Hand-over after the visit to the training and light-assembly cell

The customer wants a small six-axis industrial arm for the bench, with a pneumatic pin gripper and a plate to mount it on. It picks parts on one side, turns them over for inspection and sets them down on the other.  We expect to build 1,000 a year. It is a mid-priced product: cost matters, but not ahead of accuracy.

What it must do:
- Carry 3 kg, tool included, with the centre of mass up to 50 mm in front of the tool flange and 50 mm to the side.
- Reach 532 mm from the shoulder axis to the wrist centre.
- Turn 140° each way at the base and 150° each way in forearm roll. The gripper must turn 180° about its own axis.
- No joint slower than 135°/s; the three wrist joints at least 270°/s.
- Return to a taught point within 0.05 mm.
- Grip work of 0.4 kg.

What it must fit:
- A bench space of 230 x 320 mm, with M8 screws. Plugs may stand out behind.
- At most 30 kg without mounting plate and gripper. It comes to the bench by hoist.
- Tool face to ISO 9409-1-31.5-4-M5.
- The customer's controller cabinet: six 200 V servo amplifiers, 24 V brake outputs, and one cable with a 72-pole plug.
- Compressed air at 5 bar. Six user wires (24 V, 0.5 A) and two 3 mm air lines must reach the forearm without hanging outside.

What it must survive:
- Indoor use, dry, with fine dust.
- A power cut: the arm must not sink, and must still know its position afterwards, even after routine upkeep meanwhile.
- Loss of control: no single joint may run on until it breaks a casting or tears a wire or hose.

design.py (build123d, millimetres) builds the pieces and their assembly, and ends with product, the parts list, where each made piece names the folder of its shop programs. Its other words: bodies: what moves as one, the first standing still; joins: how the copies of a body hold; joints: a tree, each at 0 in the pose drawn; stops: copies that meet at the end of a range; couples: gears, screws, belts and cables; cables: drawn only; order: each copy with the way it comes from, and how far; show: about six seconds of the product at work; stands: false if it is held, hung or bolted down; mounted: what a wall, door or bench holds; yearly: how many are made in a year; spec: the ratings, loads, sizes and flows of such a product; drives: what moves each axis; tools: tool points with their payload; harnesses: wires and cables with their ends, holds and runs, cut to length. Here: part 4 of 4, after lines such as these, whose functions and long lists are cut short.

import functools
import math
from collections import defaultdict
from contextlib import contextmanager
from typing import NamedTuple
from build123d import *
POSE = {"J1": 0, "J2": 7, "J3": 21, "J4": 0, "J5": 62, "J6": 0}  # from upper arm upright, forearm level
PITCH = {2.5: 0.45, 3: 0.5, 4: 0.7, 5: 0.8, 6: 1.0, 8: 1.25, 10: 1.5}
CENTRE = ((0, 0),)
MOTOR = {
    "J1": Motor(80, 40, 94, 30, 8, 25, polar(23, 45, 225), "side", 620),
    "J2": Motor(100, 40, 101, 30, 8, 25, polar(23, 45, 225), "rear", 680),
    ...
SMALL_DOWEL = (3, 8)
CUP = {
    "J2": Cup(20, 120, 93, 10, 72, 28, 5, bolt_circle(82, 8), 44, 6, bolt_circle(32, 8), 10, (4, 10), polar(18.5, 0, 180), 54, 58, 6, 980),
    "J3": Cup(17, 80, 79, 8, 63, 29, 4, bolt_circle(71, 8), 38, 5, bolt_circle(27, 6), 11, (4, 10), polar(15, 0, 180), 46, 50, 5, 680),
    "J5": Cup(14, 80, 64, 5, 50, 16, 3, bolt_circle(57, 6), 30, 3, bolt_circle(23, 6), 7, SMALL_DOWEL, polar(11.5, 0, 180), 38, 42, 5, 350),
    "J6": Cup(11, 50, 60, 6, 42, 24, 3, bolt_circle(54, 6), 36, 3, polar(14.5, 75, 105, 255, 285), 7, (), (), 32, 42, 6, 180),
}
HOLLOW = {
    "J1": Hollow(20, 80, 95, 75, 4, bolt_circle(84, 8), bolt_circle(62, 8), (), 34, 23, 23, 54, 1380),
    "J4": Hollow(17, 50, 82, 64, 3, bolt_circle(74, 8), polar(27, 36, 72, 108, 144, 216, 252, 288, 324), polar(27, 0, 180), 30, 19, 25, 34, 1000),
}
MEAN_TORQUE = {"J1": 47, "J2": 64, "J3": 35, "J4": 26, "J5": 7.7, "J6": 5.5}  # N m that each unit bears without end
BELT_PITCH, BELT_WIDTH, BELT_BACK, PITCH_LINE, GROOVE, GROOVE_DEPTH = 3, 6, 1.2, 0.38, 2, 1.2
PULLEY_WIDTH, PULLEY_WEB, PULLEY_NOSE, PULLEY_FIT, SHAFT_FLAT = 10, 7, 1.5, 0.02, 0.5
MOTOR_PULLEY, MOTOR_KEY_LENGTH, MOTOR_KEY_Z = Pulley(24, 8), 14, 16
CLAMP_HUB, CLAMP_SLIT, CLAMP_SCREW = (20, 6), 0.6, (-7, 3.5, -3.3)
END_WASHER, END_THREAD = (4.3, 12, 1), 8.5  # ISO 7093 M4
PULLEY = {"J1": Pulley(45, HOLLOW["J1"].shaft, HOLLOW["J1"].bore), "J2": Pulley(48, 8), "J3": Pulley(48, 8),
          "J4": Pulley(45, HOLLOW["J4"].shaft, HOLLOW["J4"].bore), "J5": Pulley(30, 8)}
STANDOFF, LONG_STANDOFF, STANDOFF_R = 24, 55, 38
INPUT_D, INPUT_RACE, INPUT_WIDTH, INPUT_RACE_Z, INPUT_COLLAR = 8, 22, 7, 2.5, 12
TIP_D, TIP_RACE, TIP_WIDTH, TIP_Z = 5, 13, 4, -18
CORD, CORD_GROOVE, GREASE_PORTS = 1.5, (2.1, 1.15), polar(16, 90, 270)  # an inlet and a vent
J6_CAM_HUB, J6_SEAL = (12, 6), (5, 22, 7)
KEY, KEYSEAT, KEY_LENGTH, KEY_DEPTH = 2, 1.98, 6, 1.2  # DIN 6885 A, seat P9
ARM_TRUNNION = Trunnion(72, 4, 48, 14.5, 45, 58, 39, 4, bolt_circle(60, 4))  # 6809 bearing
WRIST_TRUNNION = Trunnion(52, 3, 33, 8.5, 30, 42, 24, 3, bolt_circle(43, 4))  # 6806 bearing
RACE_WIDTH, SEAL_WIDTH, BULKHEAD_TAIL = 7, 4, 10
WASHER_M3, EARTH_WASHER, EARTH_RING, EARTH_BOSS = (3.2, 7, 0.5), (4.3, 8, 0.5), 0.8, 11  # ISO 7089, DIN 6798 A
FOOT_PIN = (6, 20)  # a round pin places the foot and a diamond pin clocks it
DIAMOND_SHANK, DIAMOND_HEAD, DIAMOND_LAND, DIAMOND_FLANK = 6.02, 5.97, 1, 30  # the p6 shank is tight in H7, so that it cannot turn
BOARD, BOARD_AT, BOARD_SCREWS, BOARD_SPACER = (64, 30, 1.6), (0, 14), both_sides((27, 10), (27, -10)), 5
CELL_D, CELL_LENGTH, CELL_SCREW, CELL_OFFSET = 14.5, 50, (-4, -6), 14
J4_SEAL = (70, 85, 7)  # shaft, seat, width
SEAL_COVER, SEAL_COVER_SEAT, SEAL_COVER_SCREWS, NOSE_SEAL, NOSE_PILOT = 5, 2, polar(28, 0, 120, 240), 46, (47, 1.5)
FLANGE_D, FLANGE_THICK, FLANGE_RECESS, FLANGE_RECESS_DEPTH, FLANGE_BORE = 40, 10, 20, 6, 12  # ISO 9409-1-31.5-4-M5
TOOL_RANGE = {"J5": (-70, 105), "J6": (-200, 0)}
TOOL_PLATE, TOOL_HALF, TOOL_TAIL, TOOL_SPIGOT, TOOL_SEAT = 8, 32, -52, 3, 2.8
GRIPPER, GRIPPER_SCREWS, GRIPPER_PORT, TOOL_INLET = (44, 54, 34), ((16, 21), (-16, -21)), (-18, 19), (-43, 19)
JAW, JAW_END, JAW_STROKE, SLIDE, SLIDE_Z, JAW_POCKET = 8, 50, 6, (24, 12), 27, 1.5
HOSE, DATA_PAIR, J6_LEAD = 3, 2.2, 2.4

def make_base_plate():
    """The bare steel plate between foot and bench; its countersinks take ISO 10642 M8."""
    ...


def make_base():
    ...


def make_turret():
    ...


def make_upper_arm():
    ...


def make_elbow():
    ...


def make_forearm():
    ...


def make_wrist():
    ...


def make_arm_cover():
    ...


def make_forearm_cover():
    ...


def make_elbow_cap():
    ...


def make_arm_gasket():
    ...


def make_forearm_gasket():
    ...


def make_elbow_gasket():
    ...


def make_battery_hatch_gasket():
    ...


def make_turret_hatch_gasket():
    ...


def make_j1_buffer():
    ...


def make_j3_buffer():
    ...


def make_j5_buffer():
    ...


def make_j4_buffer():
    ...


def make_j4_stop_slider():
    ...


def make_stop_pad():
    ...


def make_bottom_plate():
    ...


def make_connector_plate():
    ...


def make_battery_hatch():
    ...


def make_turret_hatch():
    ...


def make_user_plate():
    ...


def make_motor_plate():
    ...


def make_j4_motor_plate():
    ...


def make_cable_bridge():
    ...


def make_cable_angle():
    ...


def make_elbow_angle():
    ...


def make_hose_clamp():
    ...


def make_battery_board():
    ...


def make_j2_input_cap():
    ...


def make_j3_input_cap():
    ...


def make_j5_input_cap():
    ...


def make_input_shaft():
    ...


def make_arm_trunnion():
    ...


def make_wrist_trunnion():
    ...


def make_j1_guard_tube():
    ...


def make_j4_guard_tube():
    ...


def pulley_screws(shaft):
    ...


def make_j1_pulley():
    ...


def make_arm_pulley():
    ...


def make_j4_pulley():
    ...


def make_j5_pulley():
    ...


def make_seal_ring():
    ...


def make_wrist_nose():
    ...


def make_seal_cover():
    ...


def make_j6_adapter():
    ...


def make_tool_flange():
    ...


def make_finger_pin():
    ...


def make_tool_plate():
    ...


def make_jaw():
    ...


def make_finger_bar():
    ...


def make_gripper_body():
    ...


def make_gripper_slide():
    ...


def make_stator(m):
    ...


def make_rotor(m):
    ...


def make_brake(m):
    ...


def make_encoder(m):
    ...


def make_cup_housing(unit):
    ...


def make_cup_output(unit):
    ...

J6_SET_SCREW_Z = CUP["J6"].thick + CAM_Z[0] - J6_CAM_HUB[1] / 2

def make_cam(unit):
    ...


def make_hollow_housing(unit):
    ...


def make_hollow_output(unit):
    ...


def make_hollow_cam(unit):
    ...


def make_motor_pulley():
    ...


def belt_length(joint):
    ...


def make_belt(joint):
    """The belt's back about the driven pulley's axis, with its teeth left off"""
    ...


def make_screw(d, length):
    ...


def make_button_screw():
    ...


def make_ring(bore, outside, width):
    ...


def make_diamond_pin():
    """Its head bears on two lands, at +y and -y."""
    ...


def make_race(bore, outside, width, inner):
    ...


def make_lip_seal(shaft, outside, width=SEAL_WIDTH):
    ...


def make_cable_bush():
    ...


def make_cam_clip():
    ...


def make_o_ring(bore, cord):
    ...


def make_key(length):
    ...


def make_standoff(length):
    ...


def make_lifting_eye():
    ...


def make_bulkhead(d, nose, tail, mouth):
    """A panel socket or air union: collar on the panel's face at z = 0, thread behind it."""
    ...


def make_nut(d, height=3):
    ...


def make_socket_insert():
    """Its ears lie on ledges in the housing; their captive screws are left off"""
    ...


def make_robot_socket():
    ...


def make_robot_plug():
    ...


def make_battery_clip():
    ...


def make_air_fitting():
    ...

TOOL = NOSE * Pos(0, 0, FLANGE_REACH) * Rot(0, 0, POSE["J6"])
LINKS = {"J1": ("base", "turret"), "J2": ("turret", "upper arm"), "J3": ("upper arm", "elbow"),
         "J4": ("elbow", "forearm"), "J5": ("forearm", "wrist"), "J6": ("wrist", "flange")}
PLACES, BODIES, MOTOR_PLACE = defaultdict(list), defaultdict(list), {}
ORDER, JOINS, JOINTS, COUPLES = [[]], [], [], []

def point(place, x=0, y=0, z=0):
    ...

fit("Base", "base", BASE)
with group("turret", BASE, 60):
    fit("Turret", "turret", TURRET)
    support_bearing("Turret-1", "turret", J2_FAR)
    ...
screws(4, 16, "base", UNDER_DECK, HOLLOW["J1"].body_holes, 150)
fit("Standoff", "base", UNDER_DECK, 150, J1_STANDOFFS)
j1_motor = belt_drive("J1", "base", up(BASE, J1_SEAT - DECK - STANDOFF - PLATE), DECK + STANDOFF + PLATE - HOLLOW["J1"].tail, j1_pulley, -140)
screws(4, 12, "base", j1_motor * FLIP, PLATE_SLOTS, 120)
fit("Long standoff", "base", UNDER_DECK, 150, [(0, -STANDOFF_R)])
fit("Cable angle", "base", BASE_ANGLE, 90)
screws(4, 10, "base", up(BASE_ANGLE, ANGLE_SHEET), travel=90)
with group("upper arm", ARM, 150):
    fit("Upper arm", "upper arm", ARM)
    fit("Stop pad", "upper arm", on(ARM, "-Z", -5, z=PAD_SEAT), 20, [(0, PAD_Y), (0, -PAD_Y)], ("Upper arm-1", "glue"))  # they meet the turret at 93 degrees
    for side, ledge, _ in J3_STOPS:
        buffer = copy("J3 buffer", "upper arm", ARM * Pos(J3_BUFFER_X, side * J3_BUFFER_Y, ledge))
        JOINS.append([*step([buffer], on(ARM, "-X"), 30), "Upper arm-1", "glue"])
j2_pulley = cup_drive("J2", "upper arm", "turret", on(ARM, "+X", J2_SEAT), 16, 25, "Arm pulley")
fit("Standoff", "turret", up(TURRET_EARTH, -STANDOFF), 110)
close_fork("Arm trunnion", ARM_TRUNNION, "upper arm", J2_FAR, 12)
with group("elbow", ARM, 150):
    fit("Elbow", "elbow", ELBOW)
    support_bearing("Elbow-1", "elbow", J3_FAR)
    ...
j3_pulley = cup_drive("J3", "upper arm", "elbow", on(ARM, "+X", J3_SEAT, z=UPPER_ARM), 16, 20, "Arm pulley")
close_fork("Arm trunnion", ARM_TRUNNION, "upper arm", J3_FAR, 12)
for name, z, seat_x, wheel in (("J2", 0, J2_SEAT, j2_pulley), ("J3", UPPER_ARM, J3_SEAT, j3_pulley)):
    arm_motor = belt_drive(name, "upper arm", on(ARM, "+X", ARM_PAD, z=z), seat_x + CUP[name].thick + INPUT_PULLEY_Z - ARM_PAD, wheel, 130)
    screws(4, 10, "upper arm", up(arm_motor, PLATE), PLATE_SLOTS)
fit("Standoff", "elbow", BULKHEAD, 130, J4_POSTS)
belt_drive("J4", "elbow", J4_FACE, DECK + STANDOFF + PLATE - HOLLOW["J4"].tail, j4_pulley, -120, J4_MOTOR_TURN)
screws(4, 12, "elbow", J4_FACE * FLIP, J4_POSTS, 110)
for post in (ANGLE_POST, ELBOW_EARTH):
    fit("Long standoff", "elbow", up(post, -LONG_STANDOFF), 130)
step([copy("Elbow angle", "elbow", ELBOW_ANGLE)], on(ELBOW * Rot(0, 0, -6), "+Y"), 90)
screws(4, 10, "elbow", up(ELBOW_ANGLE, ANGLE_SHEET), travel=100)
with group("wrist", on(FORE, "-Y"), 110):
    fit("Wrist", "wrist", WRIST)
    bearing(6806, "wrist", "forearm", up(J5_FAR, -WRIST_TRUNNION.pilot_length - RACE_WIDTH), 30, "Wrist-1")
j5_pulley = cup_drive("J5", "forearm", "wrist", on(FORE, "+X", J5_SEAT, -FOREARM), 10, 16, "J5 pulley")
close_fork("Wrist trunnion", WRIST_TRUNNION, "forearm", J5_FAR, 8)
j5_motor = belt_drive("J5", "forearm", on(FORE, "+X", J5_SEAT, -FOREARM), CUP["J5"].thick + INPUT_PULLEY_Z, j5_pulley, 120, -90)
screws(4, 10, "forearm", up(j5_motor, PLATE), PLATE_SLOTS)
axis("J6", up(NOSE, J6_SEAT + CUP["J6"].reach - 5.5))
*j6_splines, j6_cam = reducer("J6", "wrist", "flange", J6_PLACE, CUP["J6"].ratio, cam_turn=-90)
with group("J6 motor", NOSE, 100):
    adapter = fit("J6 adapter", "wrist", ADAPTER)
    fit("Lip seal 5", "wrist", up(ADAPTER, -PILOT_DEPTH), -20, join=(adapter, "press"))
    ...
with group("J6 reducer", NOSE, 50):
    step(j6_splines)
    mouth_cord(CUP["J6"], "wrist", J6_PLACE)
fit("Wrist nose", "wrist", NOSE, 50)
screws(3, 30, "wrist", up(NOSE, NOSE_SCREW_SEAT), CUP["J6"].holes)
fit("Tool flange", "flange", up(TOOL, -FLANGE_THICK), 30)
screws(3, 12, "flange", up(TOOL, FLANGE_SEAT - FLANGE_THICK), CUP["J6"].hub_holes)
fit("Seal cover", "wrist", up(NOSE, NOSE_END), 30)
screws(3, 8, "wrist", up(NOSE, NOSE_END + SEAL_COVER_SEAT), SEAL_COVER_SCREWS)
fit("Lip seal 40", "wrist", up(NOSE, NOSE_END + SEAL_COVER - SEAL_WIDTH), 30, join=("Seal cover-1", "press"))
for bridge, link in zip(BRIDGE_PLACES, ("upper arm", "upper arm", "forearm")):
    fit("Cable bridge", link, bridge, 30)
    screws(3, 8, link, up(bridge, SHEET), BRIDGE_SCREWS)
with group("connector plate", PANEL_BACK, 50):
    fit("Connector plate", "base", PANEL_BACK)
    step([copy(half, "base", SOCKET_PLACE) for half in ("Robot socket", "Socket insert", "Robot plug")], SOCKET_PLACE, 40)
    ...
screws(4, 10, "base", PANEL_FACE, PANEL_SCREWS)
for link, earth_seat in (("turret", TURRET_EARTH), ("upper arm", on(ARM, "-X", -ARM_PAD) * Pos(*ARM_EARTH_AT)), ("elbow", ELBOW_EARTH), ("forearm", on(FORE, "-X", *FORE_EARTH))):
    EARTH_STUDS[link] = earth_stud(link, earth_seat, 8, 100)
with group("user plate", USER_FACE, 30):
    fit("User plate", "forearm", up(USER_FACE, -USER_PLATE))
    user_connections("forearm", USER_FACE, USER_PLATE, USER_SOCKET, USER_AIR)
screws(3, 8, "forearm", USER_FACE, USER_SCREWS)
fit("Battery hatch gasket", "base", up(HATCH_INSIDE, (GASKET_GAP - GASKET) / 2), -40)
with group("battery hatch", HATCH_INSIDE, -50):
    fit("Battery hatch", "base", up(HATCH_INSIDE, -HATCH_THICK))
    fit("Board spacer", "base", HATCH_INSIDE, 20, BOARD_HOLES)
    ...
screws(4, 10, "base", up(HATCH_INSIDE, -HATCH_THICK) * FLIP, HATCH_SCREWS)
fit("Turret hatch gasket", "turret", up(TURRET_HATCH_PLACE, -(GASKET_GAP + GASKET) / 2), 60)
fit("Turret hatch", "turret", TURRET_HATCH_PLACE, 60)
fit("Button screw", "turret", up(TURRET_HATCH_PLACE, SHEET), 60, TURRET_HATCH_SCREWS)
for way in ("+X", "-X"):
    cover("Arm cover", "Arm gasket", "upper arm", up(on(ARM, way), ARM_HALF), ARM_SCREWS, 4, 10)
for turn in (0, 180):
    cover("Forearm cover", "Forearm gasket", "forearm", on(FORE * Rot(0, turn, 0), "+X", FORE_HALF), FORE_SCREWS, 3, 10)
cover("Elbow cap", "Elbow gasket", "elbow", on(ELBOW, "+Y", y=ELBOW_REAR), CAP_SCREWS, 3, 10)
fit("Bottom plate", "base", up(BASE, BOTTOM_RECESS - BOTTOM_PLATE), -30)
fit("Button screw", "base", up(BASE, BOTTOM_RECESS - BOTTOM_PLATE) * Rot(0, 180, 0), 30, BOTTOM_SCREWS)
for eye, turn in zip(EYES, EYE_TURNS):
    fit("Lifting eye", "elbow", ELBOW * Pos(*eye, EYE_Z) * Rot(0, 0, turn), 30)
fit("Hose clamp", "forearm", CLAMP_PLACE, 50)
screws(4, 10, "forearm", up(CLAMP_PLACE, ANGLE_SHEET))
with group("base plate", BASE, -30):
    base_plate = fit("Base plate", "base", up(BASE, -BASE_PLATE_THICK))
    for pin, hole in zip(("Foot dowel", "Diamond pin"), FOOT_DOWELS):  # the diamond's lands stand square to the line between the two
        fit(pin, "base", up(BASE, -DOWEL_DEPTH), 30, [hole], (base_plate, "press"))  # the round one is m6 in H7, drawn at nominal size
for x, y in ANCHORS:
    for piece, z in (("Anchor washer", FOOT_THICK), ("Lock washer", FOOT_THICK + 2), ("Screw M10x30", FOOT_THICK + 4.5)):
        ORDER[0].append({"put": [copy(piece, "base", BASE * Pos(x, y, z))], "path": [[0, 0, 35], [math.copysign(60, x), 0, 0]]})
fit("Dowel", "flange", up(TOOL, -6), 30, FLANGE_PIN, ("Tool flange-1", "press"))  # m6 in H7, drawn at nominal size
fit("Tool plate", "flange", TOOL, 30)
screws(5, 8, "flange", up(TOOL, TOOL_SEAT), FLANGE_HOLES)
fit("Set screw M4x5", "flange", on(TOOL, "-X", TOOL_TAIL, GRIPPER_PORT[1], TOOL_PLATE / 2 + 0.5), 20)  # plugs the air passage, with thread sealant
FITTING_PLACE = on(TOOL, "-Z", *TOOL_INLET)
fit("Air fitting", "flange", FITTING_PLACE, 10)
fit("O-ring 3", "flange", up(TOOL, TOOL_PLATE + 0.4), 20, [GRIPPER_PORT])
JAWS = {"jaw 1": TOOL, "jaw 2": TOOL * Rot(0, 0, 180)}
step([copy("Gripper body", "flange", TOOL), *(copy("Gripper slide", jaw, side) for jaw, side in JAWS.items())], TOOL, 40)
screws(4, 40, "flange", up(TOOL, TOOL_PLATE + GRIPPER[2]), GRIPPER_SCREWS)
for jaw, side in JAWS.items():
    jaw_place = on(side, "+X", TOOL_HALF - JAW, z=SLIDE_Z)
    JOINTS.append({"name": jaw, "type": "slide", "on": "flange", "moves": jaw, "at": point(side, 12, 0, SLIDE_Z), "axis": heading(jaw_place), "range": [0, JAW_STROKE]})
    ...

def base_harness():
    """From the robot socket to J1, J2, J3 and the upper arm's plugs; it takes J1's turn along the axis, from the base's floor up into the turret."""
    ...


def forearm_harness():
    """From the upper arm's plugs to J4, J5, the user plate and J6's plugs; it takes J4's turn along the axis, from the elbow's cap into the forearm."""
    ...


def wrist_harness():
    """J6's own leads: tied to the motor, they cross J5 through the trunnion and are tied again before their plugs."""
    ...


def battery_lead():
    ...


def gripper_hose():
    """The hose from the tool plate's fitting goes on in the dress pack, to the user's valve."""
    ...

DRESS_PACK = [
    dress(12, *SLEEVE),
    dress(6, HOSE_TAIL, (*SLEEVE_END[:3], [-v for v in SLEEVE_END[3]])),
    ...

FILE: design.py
# ================================================================ bill of materials
WHITE, WHITE_PLASTIC = "#f1f1ec paint", "#f1f1ec plastic"
MADE = {
    ("cast iron", WHITE): ("Base",),
    ("aluminium A356", WHITE): ("Turret", "Upper arm", "Elbow", "Forearm", "Wrist"),  # A356-T6, solution treated and aged before machining
    ("PC-ABS", WHITE_PLASTIC): ("Arm cover", "Forearm cover", "Elbow cap"),
    ("foam", "light grey rubber"): ("Arm gasket", "Forearm gasket", "Elbow gasket", "Battery hatch gasket", "Turret hatch gasket"),
    ("rubber NBR", "dark grey rubber"): ("Stop pad", "J1 buffer", "J3 buffer", "J4 buffer"),
    ("rubber NBR", "white rubber"): ("J5 buffer",),
    ("mild steel S235", "steel"): ("Base plate",),
    ("mild steel S235", WHITE): ("Battery hatch", "Turret hatch"),  # painted outside only: their bare inner faces earth them on the bare, machined seats
    ("mild steel S235", "zinc steel"): ("Bottom plate", "Connector plate", "Motor plate", "J4 motor plate", "Cable angle", "Elbow angle", "Hose clamp"),
    ("steel DC01", "zinc steel"): ("User plate", "Cable bridge"),
    ("aluminium 6061-T6", WHITE): ("Seal ring", "Wrist nose", "Seal cover"),
    ("aluminium 6061-T6", "aluminium"): ("J2 input cap", "J3 input cap", "J5 input cap", "J6 adapter", "J1 pulley", "Arm pulley", "J4 pulley", "J5 pulley",
                                         "Tool plate", "Jaw", "Finger bar"),
    ("acetal (POM)", "white plastic"): ("J1 guard tube", "J4 guard tube"),
    ("steel C45", "blackened steel"): ("Input shaft", "Arm trunnion", "Wrist trunnion", "Tool flange"),
    ("alloy steel 42CrMo4", "zinc steel"): ("Finger pin",),
    ("alloy steel 42CrMo4", "blackened steel"): ("J4 stop slider",),
    ("FR4", "green plastic"): ("Battery board",),
}


def tapped(d, at, start, end):
    return [{"male": False, "d": d, "pitch": PITCH[d], "from": [u, v, start], "to": [u, v, end]} for u, v in at]


def thread(d, pitch, start, end, male=True):
    return [{"male": male, "d": d, "pitch": pitch, "from": [0, 0, start], "to": [0, 0, end]}]


def bought(name, material, finish, grams, threads=None):
    return {"bought": name, "material": material, "finish": finish, "grams": round(grams, 1), **({"threads": threads} if threads else {})}


def pieces():
    listed = {name: {"folder": name.lower().replace(" ", "_"), "material": material, "finish": finish}
              for (material, finish), names in MADE.items() for name in names}
    for name in PLACES:
        if name.startswith(("Screw", "Set screw")):
            listed[name] = {"bought": ("ISO4762 " if name.startswith("Screw") else "ISO4026 ") + name.split()[-1]}
    for name in ("Screw M3x8", "Screw M3x10", "Screw M4x10"):  # the sizes that show on covers and plates
        listed[name]["finish"] = "zinc steel"
    for joint, m in MOTOR.items():
        name = f"{joint} AC servo motor 200 V {m.watts} W, {m.square} mm frame, 24 V brake, absolute encoder"
        listed[f"{joint} stator"] = bought(name, "steel", "black paint", 0.55 * m.grams, tapped(3, m.holes, 0, -7) if joint == "J6" else None)
        listed[f"{joint} rotor"] = bought(name, "steel", "steel", 0.2 * m.grams)
        listed[f"{joint} brake"] = bought(name, "steel", "dark grey paint", 0.2 * m.grams)
        listed[f"{joint} encoder"] = bought(name, "PBT-GF30", "black plastic", 0.05 * m.grams)
    for joint, unit in {**CUP, **HOLLOW}.items():
        if joint in CUP:
            kind, fixed, output = "cup", None, tapped(unit.hub_screw, unit.hub_holes, -unit.reach, unit.hub_depth - unit.reach)
            shaft = None
        else:
            kind, fixed, output = "sealed hollow shaft", tapped(unit.screw, unit.body_holes, 0, 10), None
            shaft = tapped(3, pulley_screws(unit.shaft), PULLEY_WEB - unit.tail, PULLEY_WEB - unit.tail + END_THREAD)
        shares = (0.63, 0.24, 0.13) if joint in CUP else (0.35, 0.5, 0.15)
        name = f"strain wave reducer size {unit.size}, {unit.ratio}:1, {kind} unit with crossed-roller bearing, {MEAN_TORQUE[joint]} N m mean load"
        listed[f"{joint} circular spline"] = bought(name, "steel", "blackened steel", shares[0] * unit.grams, fixed)
        listed[f"{joint} flexspline"] = bought(name, "steel", "steel", shares[1] * unit.grams, output)
        listed[f"{joint} wave generator"] = bought(name, "steel", "steel", shares[2] * unit.grams, shaft)
    listed["J6 wave generator"]["threads"] = [{"male": False, "d": 3, "pitch": PITCH[3], "from": [J6_CAM_HUB[0] / 2, 0, J6_SET_SCREW_Z], "to": [2, 0, J6_SET_SCREW_Z]}]
    for unit in CUP.values():
        listed[f"O-ring {unit.cord_bore}"] = {"bought": f"ORING {unit.cord_bore}x{CORD}"}
    for joint in PULLEY:
        listed[f"{joint} belt"] = bought(f"timing belt {belt_length(joint)}-3M-{BELT_WIDTH}", "rubber", "black rubber", belt_length(joint) / 65)
    for ring in ("outer", "inner"):
        listed[f"Bearing 608 {ring}"] = {"bought": "BEARING 608"}  # 2RS
        listed[f"Bearing 695 {ring}"] = {"bought": "BEARING 695"}
        listed[f"Bearing 6809 {ring}"] = bought("ball bearing 6809-2RS 45 x 58 x 7", "steel", "steel", 20)
        listed[f"Bearing 6806 {ring}"] = bought("ball bearing 6806-2RS 30 x 42 x 7", "steel", "steel", 13)
    for name, length in (("Standoff", STANDOFF), ("Long standoff", LONG_STANDOFF)):
        listed[name] = bought(f"hexagon spacer M4 male-female, {length} long", "steel", "zinc steel", 0.3 * length,
                              thread(4, PITCH[4], 0, -7) + tapped(4, CENTRE, length, length - 10))
    clamp_x, _, clamp_z = CLAMP_SCREW
    connector = "heavy-duty connector set size 16 B: panel housing with levers, 72 DD crimp insert with leading earth contact, 250 V AC 10 A, hood with gland"
    gripper, slide_end = "parallel gripper air cylinder, single acting, 12 mm stroke, 0.5 MPa", TOOL_HALF - JAW + JAW_POCKET
    return {
        **listed,
        "Motor pulley": bought("timing pulley 24-3M-6, flanged, bore 8 with keyway, clamp hub", "aluminium", "aluminium", 13,
                               [{"male": False, "d": 2.5, "pitch": PITCH[2.5], "from": [clamp_x, -CLAMP_SLIT / 2, clamp_z], "to": [clamp_x, -7, clamp_z]}]),
        "Motor key": bought("parallel key DIN 6885 A 2 x 2 x 14", "steel", "steel", 0.4),
        "End washer": bought("large washer ISO 7093 M4", "steel", "zinc steel", 0.8),
        "Earth washer": bought("toothed lock washer DIN 6798 A 4.3", "steel", "zinc steel", 0.2),
        "Washer M3": {"bought": "ISO7089 M3"},  # 300 HV
        "Key": bought("parallel key DIN 6885 A 2 x 2 x 6", "steel", "steel", 0.2),
        "Lip seal 48": bought("shaft seal 48 x 58 x 4 NBR", "rubber NBR", "black rubber", 4),
        "Lip seal 40": bought("shaft seal 40 x 46 x 4 NBR", "rubber NBR", "black rubber", 2),
        "Lip seal 70": bought("shaft seal 70 x 85 x 7 NBR", "rubber NBR", "black rubber", 19),
        "Lip seal 12": bought("shaft seal 12 x 22 x 4 NBR", "rubber NBR", "black rubber", 2),
        "Lip seal 5": bought("shaft seal 5 x 22 x 7 NBR", "rubber NBR", "black rubber", 4),
        "Cable bush": bought("polymer flanged bush 35 x 39 x 26", "PA6", "dark grey plastic", 10),
        "Cam clip": {"bought": "DIN6799 7"},
        "Dowel 4x10": {"bought": "ISO2338 4x10"},
        "Dowel 3x8": {"bought": "ISO2338 3x8"},
        "O-ring 3": {"bought": "ORING 3x1"},
        "Button screw": {"bought": "ISO7380 M4x8"},
        "Foot dowel": {"bought": "ISO2338 6x20"},
        "Diamond pin": bought(f"diamond locating pin 6 x 20, hardened and ground, shank p6, head {DIAMOND_HEAD}", "steel", "steel", 3.3),
        "Dowel": {"bought": "ISO2338 5x12"},
        "Anchor washer": {"bought": "ISO7089 M10", "finish": "blackened steel"},
        "Lock washer": bought("lock washer JIS B 1251 M10", "steel", "blackened steel", 3.6),
        "Earth nut": {"bought": "ISO4032 M4"},
        "Board spacer": bought("round spacer 3.2 x 6 x 5", "brass", "brass", 0.9),
        "Lifting eye": bought("lifting eye bolt JIS B 1168 M8", "steel", "chrome", 30, thread(8, PITCH[8], 0, -13)),
        "Robot socket": bought(connector, "aluminium", "zinc steel", 130),
        "Socket insert": bought(connector, "PC", "grey plastic", 70),
        "Robot plug": bought(connector, "aluminium", "zinc steel", 260),
        "User socket": bought("round panel socket 12 mm, 6 contacts, 30 V 1 A", "brass", "brass", 12, thread(12, 1, 0, -BULKHEAD_TAIL)),
        "Socket nut": bought("panel nut M12x1", "brass", "brass", 2, thread(12, 1, 0, 3, False)),
        "Air union": bought(f"push-in bulkhead union for {HOSE} mm hose, rated above 5 bar", "brass", "brass", 9, thread(10, 1, 0, -BULKHEAD_TAIL)),
        "Union nut": bought("panel nut M10x1", "brass", "brass", 2, thread(10, 1, 0, 3, False)),
        "Air fitting": bought("push-in fitting M5 for 6 mm hose", "brass", "black plastic", 5, thread(5, PITCH[5], 0, -3)),
        "Battery": bought("lithium battery ER14505 3.6 V with leads and protection resistor", "steel", "#5a3d8a plastic", 19),
        "Battery clip": bought("nylon P-clip 14.5 mm", "PA6", "white plastic", 1),
        "Gripper body": bought(gripper, "aluminium", "aluminium", 190),
        "Gripper slide": bought(gripper, "steel", "steel", 35,
                                [{"male": False, "d": 4, "pitch": PITCH[4], "from": [slide_end, 0, SLIDE_Z], "to": [slide_end - 10, 0, SLIDE_Z]}]),
    }


def copies(piece, shape):
    return [place * shape for place in PLACES[piece]]


if __name__ == "__main__":
    assembly = Compound(children=[
        *copies("Base", make_base()),  # Base
        *copies("Turret", make_turret()),  # Turret
        *copies("J1 guard tube", make_j1_guard_tube()),  # J1 guard tube
        *copies("J1 pulley", make_j1_pulley()),  # J1 pulley
        *copies("J1 buffer", make_j1_buffer()),  # J1 buffer
        *copies("Motor plate", make_motor_plate()),  # Motor plate
        *copies("Cable angle", make_cable_angle()),  # Cable angle
        *copies("Upper arm", make_upper_arm()),  # Upper arm
        *copies("Stop pad", make_stop_pad()),  # Stop pad
        *copies("J3 buffer", make_j3_buffer()),  # J3 buffer
        *copies("J2 input cap", make_j2_input_cap()),  # J2 input cap
        *copies("Input shaft", make_input_shaft()),  # Input shaft
        *copies("Arm pulley", make_arm_pulley()),  # Arm pulley
        *copies("Arm trunnion", make_arm_trunnion()),  # Arm trunnion
        *copies("Elbow", make_elbow()),  # Elbow
        *copies("J4 stop slider", make_j4_stop_slider()),  # J4 stop slider

        *copies("J4 buffer", make_j4_buffer()),  # J4 buffer
        *copies("Seal ring", make_seal_ring()),  # Seal ring
        *copies("Forearm", make_forearm()),  # Forearm
        *copies("J5 buffer", make_j5_buffer()),  # J5 buffer
        *copies("J4 guard tube", make_j4_guard_tube()),  # J4 guard tube
        *copies("J4 pulley", make_j4_pulley()),  # J4 pulley
        *copies("J3 input cap", make_j3_input_cap()),  # J3 input cap
        *copies("J4 motor plate", make_j4_motor_plate()),  # J4 motor plate
        *copies("Elbow angle", make_elbow_angle()),  # Elbow angle
        *copies("Wrist", make_wrist()),  # Wrist
        *copies("J5 input cap", make_j5_input_cap()),  # J5 input cap
        *copies("J5 pulley", make_j5_pulley()),  # J5 pulley
        *copies("Wrist trunnion", make_wrist_trunnion()),  # Wrist trunnion
        *copies("J6 adapter", make_j6_adapter()),  # J6 adapter
        *copies("Wrist nose", make_wrist_nose()),  # Wrist nose
        *copies("Tool flange", make_tool_flange()),  # Tool flange
        *copies("Seal cover", make_seal_cover()),  # Seal cover
        *copies("Cable bridge", make_cable_bridge()),  # Cable bridge
        *copies("Battery board", make_battery_board()),  # Battery board
        *copies("Battery hatch gasket", make_battery_hatch_gasket()),  # Battery hatch gasket
        *copies("Battery hatch", make_battery_hatch()),  # Battery hatch
        *copies("Turret hatch gasket", make_turret_hatch_gasket()),  # Turret hatch gasket
        *copies("Turret hatch", make_turret_hatch()),  # Turret hatch
        *copies("Connector plate", make_connector_plate()),  # Connector plate
        *copies("User plate", make_user_plate()),  # User plate
        *copies("Arm gasket", make_arm_gasket()),  # Arm gasket
        *copies("Arm cover", make_arm_cover()),  # Arm cover
        *copies("Forearm gasket", make_forearm_gasket()),  # Forearm gasket
        *copies("Forearm cover", make_forearm_cover()),  # Forearm cover
        *copies("Elbow gasket", make_elbow_gasket()),  # Elbow gasket
        *copies("Elbow cap", make_elbow_cap()),  # Elbow cap
        *copies("Bottom plate", make_bottom_plate()),  # Bottom plate
        *copies("Hose clamp", make_hose_clamp()),  # Hose clamp
        *copies("Base plate", make_base_plate()),  # Base plate
        *copies("Tool plate", make_tool_plate()),  # Tool plate
        *copies("Jaw", make_jaw()),  # Jaw
        *copies("Finger bar", make_finger_bar()),  # Finger bar
        *copies("Finger pin", make_finger_pin()),  # Finger pin
        *copies("Air fitting", make_air_fitting()),  # Air fitting
        *copies("Air union", make_bulkhead(10, 8, BULKHEAD_TAIL, HOSE)),  # Air union
        *copies("Anchor washer", make_ring(10.5, 20, 2)),  # Anchor washer
        *copies("Battery", make_ring(0, CELL_D, CELL_LENGTH)),  # Battery
        *copies("Battery clip", make_battery_clip()),  # Battery clip
        *copies("Bearing 6806 inner", make_race(WRIST_TRUNNION.journal, WRIST_TRUNNION.race, RACE_WIDTH, inner=True)),  # Bearing 6806 inner
        *copies("Bearing 6806 outer", make_race(WRIST_TRUNNION.journal, WRIST_TRUNNION.race, RACE_WIDTH, inner=False)),  # Bearing 6806 outer
        *copies("Bearing 6809 inner", make_race(ARM_TRUNNION.journal, ARM_TRUNNION.race, RACE_WIDTH, inner=True)),  # Bearing 6809 inner
        *copies("Bearing 6809 outer", make_race(ARM_TRUNNION.journal, ARM_TRUNNION.race, RACE_WIDTH, inner=False)),  # Bearing 6809 outer
        *copies("Bearing 608 inner", make_ring(INPUT_D, 12.5, INPUT_WIDTH)),  # Bearing 608 inner
        *copies("Bearing 608 outer", make_ring(13, INPUT_RACE, INPUT_WIDTH)),  # Bearing 608 outer
        *copies("Bearing 695 inner", make_ring(TIP_D, 7.6, TIP_WIDTH)),  # Bearing 695 inner
        *copies("Bearing 695 outer", make_ring(8, TIP_RACE, TIP_WIDTH)),  # Bearing 695 outer
        *copies("Board spacer", make_ring(3.2, 6, BOARD_SPACER)),  # Board spacer
        *copies("Button screw", make_button_screw()),  # Button screw
        *copies("Cable bush", make_cable_bush()),  # Cable bush
        *copies("Cam clip", make_cam_clip()),  # Cam clip
        *copies("Diamond pin", make_diamond_pin()),  # Diamond pin
        *copies("Dowel", make_ring(0, 5, 12)),  # Dowel
        *copies("Dowel 3x8", make_ring(0, *SMALL_DOWEL)),  # Dowel 3x8
        *copies("Dowel 4x10", make_ring(0, *CUP["J2"].dowel)),  # Dowel 4x10
        *copies("Earth nut", make_nut(4, 3.2)),  # Earth nut
        *copies("Earth washer", make_ring(*EARTH_WASHER)),  # Earth washer
        *copies("End washer", make_ring(*END_WASHER)),  # End washer
        *copies("Foot dowel", make_ring(0, *FOOT_PIN)),  # Foot dowel
        *copies("Gripper body", make_gripper_body()),  # Gripper body
        *copies("Gripper slide", make_gripper_slide()),  # Gripper slide
        *copies("J1 belt", make_belt("J1")),  # J1 belt
        *copies("J1 brake", make_brake(MOTOR["J1"])),  # J1 brake
        *copies("J1 circular spline", make_hollow_housing(HOLLOW["J1"])),  # J1 circular spline
        *copies("J1 encoder", make_encoder(MOTOR["J1"])),  # J1 encoder
        *copies("J1 flexspline", make_hollow_output(HOLLOW["J1"])),  # J1 flexspline
        *copies("J1 rotor", make_rotor(MOTOR["J1"])),  # J1 rotor
        *copies("J1 stator", make_stator(MOTOR["J1"])),  # J1 stator
        *copies("J1 wave generator", make_hollow_cam(HOLLOW["J1"])),  # J1 wave generator
        *copies("J2 belt", make_belt("J2")),  # J2 belt
        *copies("J2 brake", make_brake(MOTOR["J2"])),  # J2 brake
        *copies("J2 circular spline", make_cup_housing(CUP["J2"])),  # J2 circular spline
        *copies("J2 encoder", make_encoder(MOTOR["J2"])),  # J2 encoder
        *copies("J2 flexspline", make_cup_output(CUP["J2"])),  # J2 flexspline
        *copies("J2 rotor", make_rotor(MOTOR["J2"])),  # J2 rotor
        *copies("J2 stator", make_stator(MOTOR["J2"])),  # J2 stator
        *copies("J2 wave generator", make_cam(CUP["J2"])),  # J2 wave generator
        *copies("J3 belt", make_belt("J3")),  # J3 belt
        *copies("J3 brake", make_brake(MOTOR["J3"])),  # J3 brake
        *copies("J3 circular spline", make_cup_housing(CUP["J3"])),  # J3 circular spline
        *copies("J3 encoder", make_encoder(MOTOR["J3"])),  # J3 encoder
        *copies("J3 flexspline", make_cup_output(CUP["J3"])),  # J3 flexspline
        *copies("J3 rotor", make_rotor(MOTOR["J3"])),  # J3 rotor
        *copies("J3 stator", make_stator(MOTOR["J3"])),  # J3 stator
        *copies("J3 wave generator", make_cam(CUP["J3"])),  # J3 wave generator
        *copies("J4 belt", make_belt("J4")),  # J4 belt
        *copies("J4 brake", make_brake(MOTOR["J4"])),  # J4 brake
        *copies("J4 circular spline", make_hollow_housing(HOLLOW["J4"])),  # J4 circular spline
        *copies("J4 encoder", make_encoder(MOTOR["J4"])),  # J4 encoder
        *copies("J4 flexspline", make_hollow_output(HOLLOW["J4"])),  # J4 flexspline
        *copies("J4 rotor", make_rotor(MOTOR["J4"])),  # J4 rotor
        *copies("J4 stator", make_stator(MOTOR["J4"])),  # J4 stator
        *copies("J4 wave generator", make_hollow_cam(HOLLOW["J4"])),  # J4 wave generator
        *copies("J5 belt", make_belt("J5")),  # J5 belt
        *copies("J5 brake", make_brake(MOTOR["J5"])),  # J5 brake
        *copies("J5 circular spline", make_cup_housing(CUP["J5"])),  # J5 circular spline
        *copies("J5 encoder", make_encoder(MOTOR["J5"])),  # J5 encoder
        *copies("J5 flexspline", make_cup_output(CUP["J5"])),  # J5 flexspline
        *copies("J5 rotor", make_rotor(MOTOR["J5"])),  # J5 rotor
        *copies("J5 stator", make_stator(MOTOR["J5"])),  # J5 stator
        *copies("J5 wave generator", make_cam(CUP["J5"])),  # J5 wave generator
        *copies("J6 brake", make_brake(MOTOR["J6"])),  # J6 brake
        *copies("J6 circular spline", make_cup_housing(CUP["J6"])),  # J6 circular spline
        *copies("J6 encoder", make_encoder(MOTOR["J6"])),  # J6 encoder
        *copies("J6 flexspline", make_cup_output(CUP["J6"])),  # J6 flexspline
        *copies("J6 rotor", make_rotor(MOTOR["J6"])),  # J6 rotor
        *copies("J6 stator", make_stator(MOTOR["J6"])),  # J6 stator
        *copies("J6 wave generator", make_cam(CUP["J6"])),  # J6 wave generator
        *copies("Key", make_key(KEY_LENGTH)),  # Key
        *copies("Lifting eye", make_lifting_eye()),  # Lifting eye
        *copies("Lip seal 40", make_lip_seal(FLANGE_D, NOSE_SEAL)),  # Lip seal 40
        *copies("Lip seal 48", make_lip_seal(ARM_TRUNNION.pilot, ARM_TRUNNION.race)),  # Lip seal 48
        *copies("Lip seal 5", make_lip_seal(*J6_SEAL)),  # Lip seal 5
        *copies("Lip seal 12", make_lip_seal(INPUT_COLLAR, INPUT_RACE)),  # Lip seal 12
        *copies("Lip seal 70", make_lip_seal(*J4_SEAL)),  # Lip seal 70
        *copies("Lock washer", make_ring(10.2, 18.4, 2.5)),  # Lock washer
        *copies("Long standoff", make_standoff(LONG_STANDOFF)),  # Long standoff
        *copies("Motor key", make_key(MOTOR_KEY_LENGTH)),  # Motor key
        *copies("Motor pulley", make_motor_pulley()),  # Motor pulley
        *copies("O-ring 3", make_o_ring(3, 1)),  # O-ring 3
        *copies("O-ring 42", make_o_ring(CUP["J5"].cord_bore, CORD)),  # O-ring 42
        *copies("O-ring 50", make_o_ring(CUP["J3"].cord_bore, CORD)),  # O-ring 50
        *copies("O-ring 58", make_o_ring(CUP["J2"].cord_bore, CORD)),  # O-ring 58
        *copies("Robot plug", make_robot_plug()),  # Robot plug
        *copies("Robot socket", make_robot_socket()),  # Robot socket
        *copies("Socket insert", make_socket_insert()),  # Socket insert
        *copies("Socket nut", make_nut(12)),  # Socket nut
        *copies("Standoff", make_standoff(STANDOFF)),  # Standoff
        *copies("Union nut", make_nut(10)),  # Union nut
        *copies("User socket", make_bulkhead(12, 10, BULKHEAD_TAIL, 9)),  # User socket
        *copies("Washer M3", make_ring(*WASHER_M3)),  # Washer M3
        *copies("Screw M2.5x10", make_screw(2.5, 10)),  # Screw M2.5x10
        *copies("Screw M10x30", make_screw(10, 30)),  # Screw M10x30
        *copies("Screw M3x10", make_screw(3, 10)),  # Screw M3x10
        *copies("Screw M3x12", make_screw(3, 12)),  # Screw M3x12
        *copies("Screw M3x16", make_screw(3, 16)),  # Screw M3x16
        *copies("Screw M3x30", make_screw(3, 30)),  # Screw M3x30
        *copies("Screw M3x5", make_screw(3, 5)),  # Screw M3x5
        *copies("Screw M3x8", make_screw(3, 8)),  # Screw M3x8
        *copies("Screw M4x10", make_screw(4, 10)),  # Screw M4x10
        *copies("Screw M4x12", make_screw(4, 12)),  # Screw M4x12
        *copies("Screw M4x16", make_screw(4, 16)),  # Screw M4x16
        *copies("Screw M4x20", make_screw(4, 20)),  # Screw M4x20
        *copies("Screw M4x40", make_screw(4, 40)),  # Screw M4x40
        *copies("Screw M4x8", make_screw(4, 8)),  # Screw M4x8
        *copies("Screw M5x8", make_screw(5, 8)),  # Screw M5x8
        *copies("Screw M5x16", make_screw(5, 16)),  # Screw M5x16
        *copies("Screw M5x25", make_screw(5, 25)),  # Screw M5x25
        *copies("Screw M6x16", make_screw(6, 16)),  # Screw M6x16
        *copies("Set screw M3x4", make_ring(0, 3, -4)),  # Set screw M3x4
        *copies("Set screw M4x5", make_ring(0, 4, -5)),  # Set screw M4x5
    ])

# N m rated, N m peak and degrees a second at each joint: no more than motor torque x ratio x 0.75, and within the reducer's limits
RATINGS = {"J1": (27, 74, 200), "J2": (57, 113, 150), "J3": (29, 56, 190), "J4": (10, 30, 300), "J5": (7.7, 19, 300), "J6": (3.3, 8.3, 420)}
OPEN, SHUT = dict.fromkeys(JAWS, JAW_STROKE), dict.fromkeys(JAWS, 0)

product = {
    "name": "Six-axis bench robot, 3 kg, with pin gripper",
    "yearly": 1000,
    "pieces": pieces(),
    "bodies": dict(BODIES),
    "joins": JOINS,
    "joints": sorted(JOINTS, key=lambda j: (j["name"] not in LINKS, j["name"])),
    "couples": COUPLES,
    "stops": [{"joint": jaw, "at": end, "between": [f"Gripper slide-{k}", "Gripper body-1"]} for k, jaw in enumerate(JAWS, 1) for end in (0, JAW_STROKE)],
    "drives": [*({"joint": joint, "by": [f"{joint} stator-1", f"{joint} rotor-1"], "rated": rated, "peak": peak, "speed": speed, "brake": True}
                 for joint, (rated, peak, speed) in RATINGS.items()),
               *({"joint": jaw, "by": ["Gripper body-1", f"Gripper slide-{k}"], "rated": 45, "peak": 60, "speed": 60} for k, jaw in enumerate(JAWS, 1))],
    "tools": [{"on": "Tool flange-1", "at": point(TOOL), "payload_kg": 3}],
    "harnesses": [base_harness(), forearm_harness(), wrist_harness(), battery_lead(), gripper_hose()],
    "cables": DRESS_PACK,
    "order": ORDER[0],
    "show": [
        {"move": {"J1": -40, "J2": 27, "J3": -8, "J5": -19, "J6": -130, **OPEN}, "seconds": 1},
        {"move": {"J2": 42, "J3": -2, "J5": -40}, "seconds": 0.6},
        {"move": SHUT, "seconds": 0.3},
        {"move": {"J1": 0, "J2": -20, "J3": -25, "J4": 90, "J5": -20, "J6": TOOL_RANGE["J6"][0]}, "seconds": 1.4},
        {"move": {"J1": 55, "J2": 27, "J3": -8, "J4": 0, "J5": -19, "J6": -35}, "seconds": 1.2},
        {"move": {"J2": 42, "J3": -2, "J5": -40}, "seconds": 0.6},
        {"move": OPEN, "seconds": 0.3},
        {"move": {**dict.fromkeys(POSE, 0), **SHUT}, "seconds": 1},
    ],
    "stands": False,
    "mounted": ["Base plate-1"],
    "spec": {"grams": 32900, "volts": 200, "watts": 390,  # 27 kg of robot, 5.3 kg of base plate and an estimated 0.6 kg of gripper
             "mates": [["Tool flange-1", "PCD 31.5"]],
             "flows": [{"of": "air", "bar": 5, "bore": 2, "in": point(FITTING_PLACE, z=5), "out": point(TOOL, *GRIPPER_PORT, TOOL_PLATE + 5)}]},
}
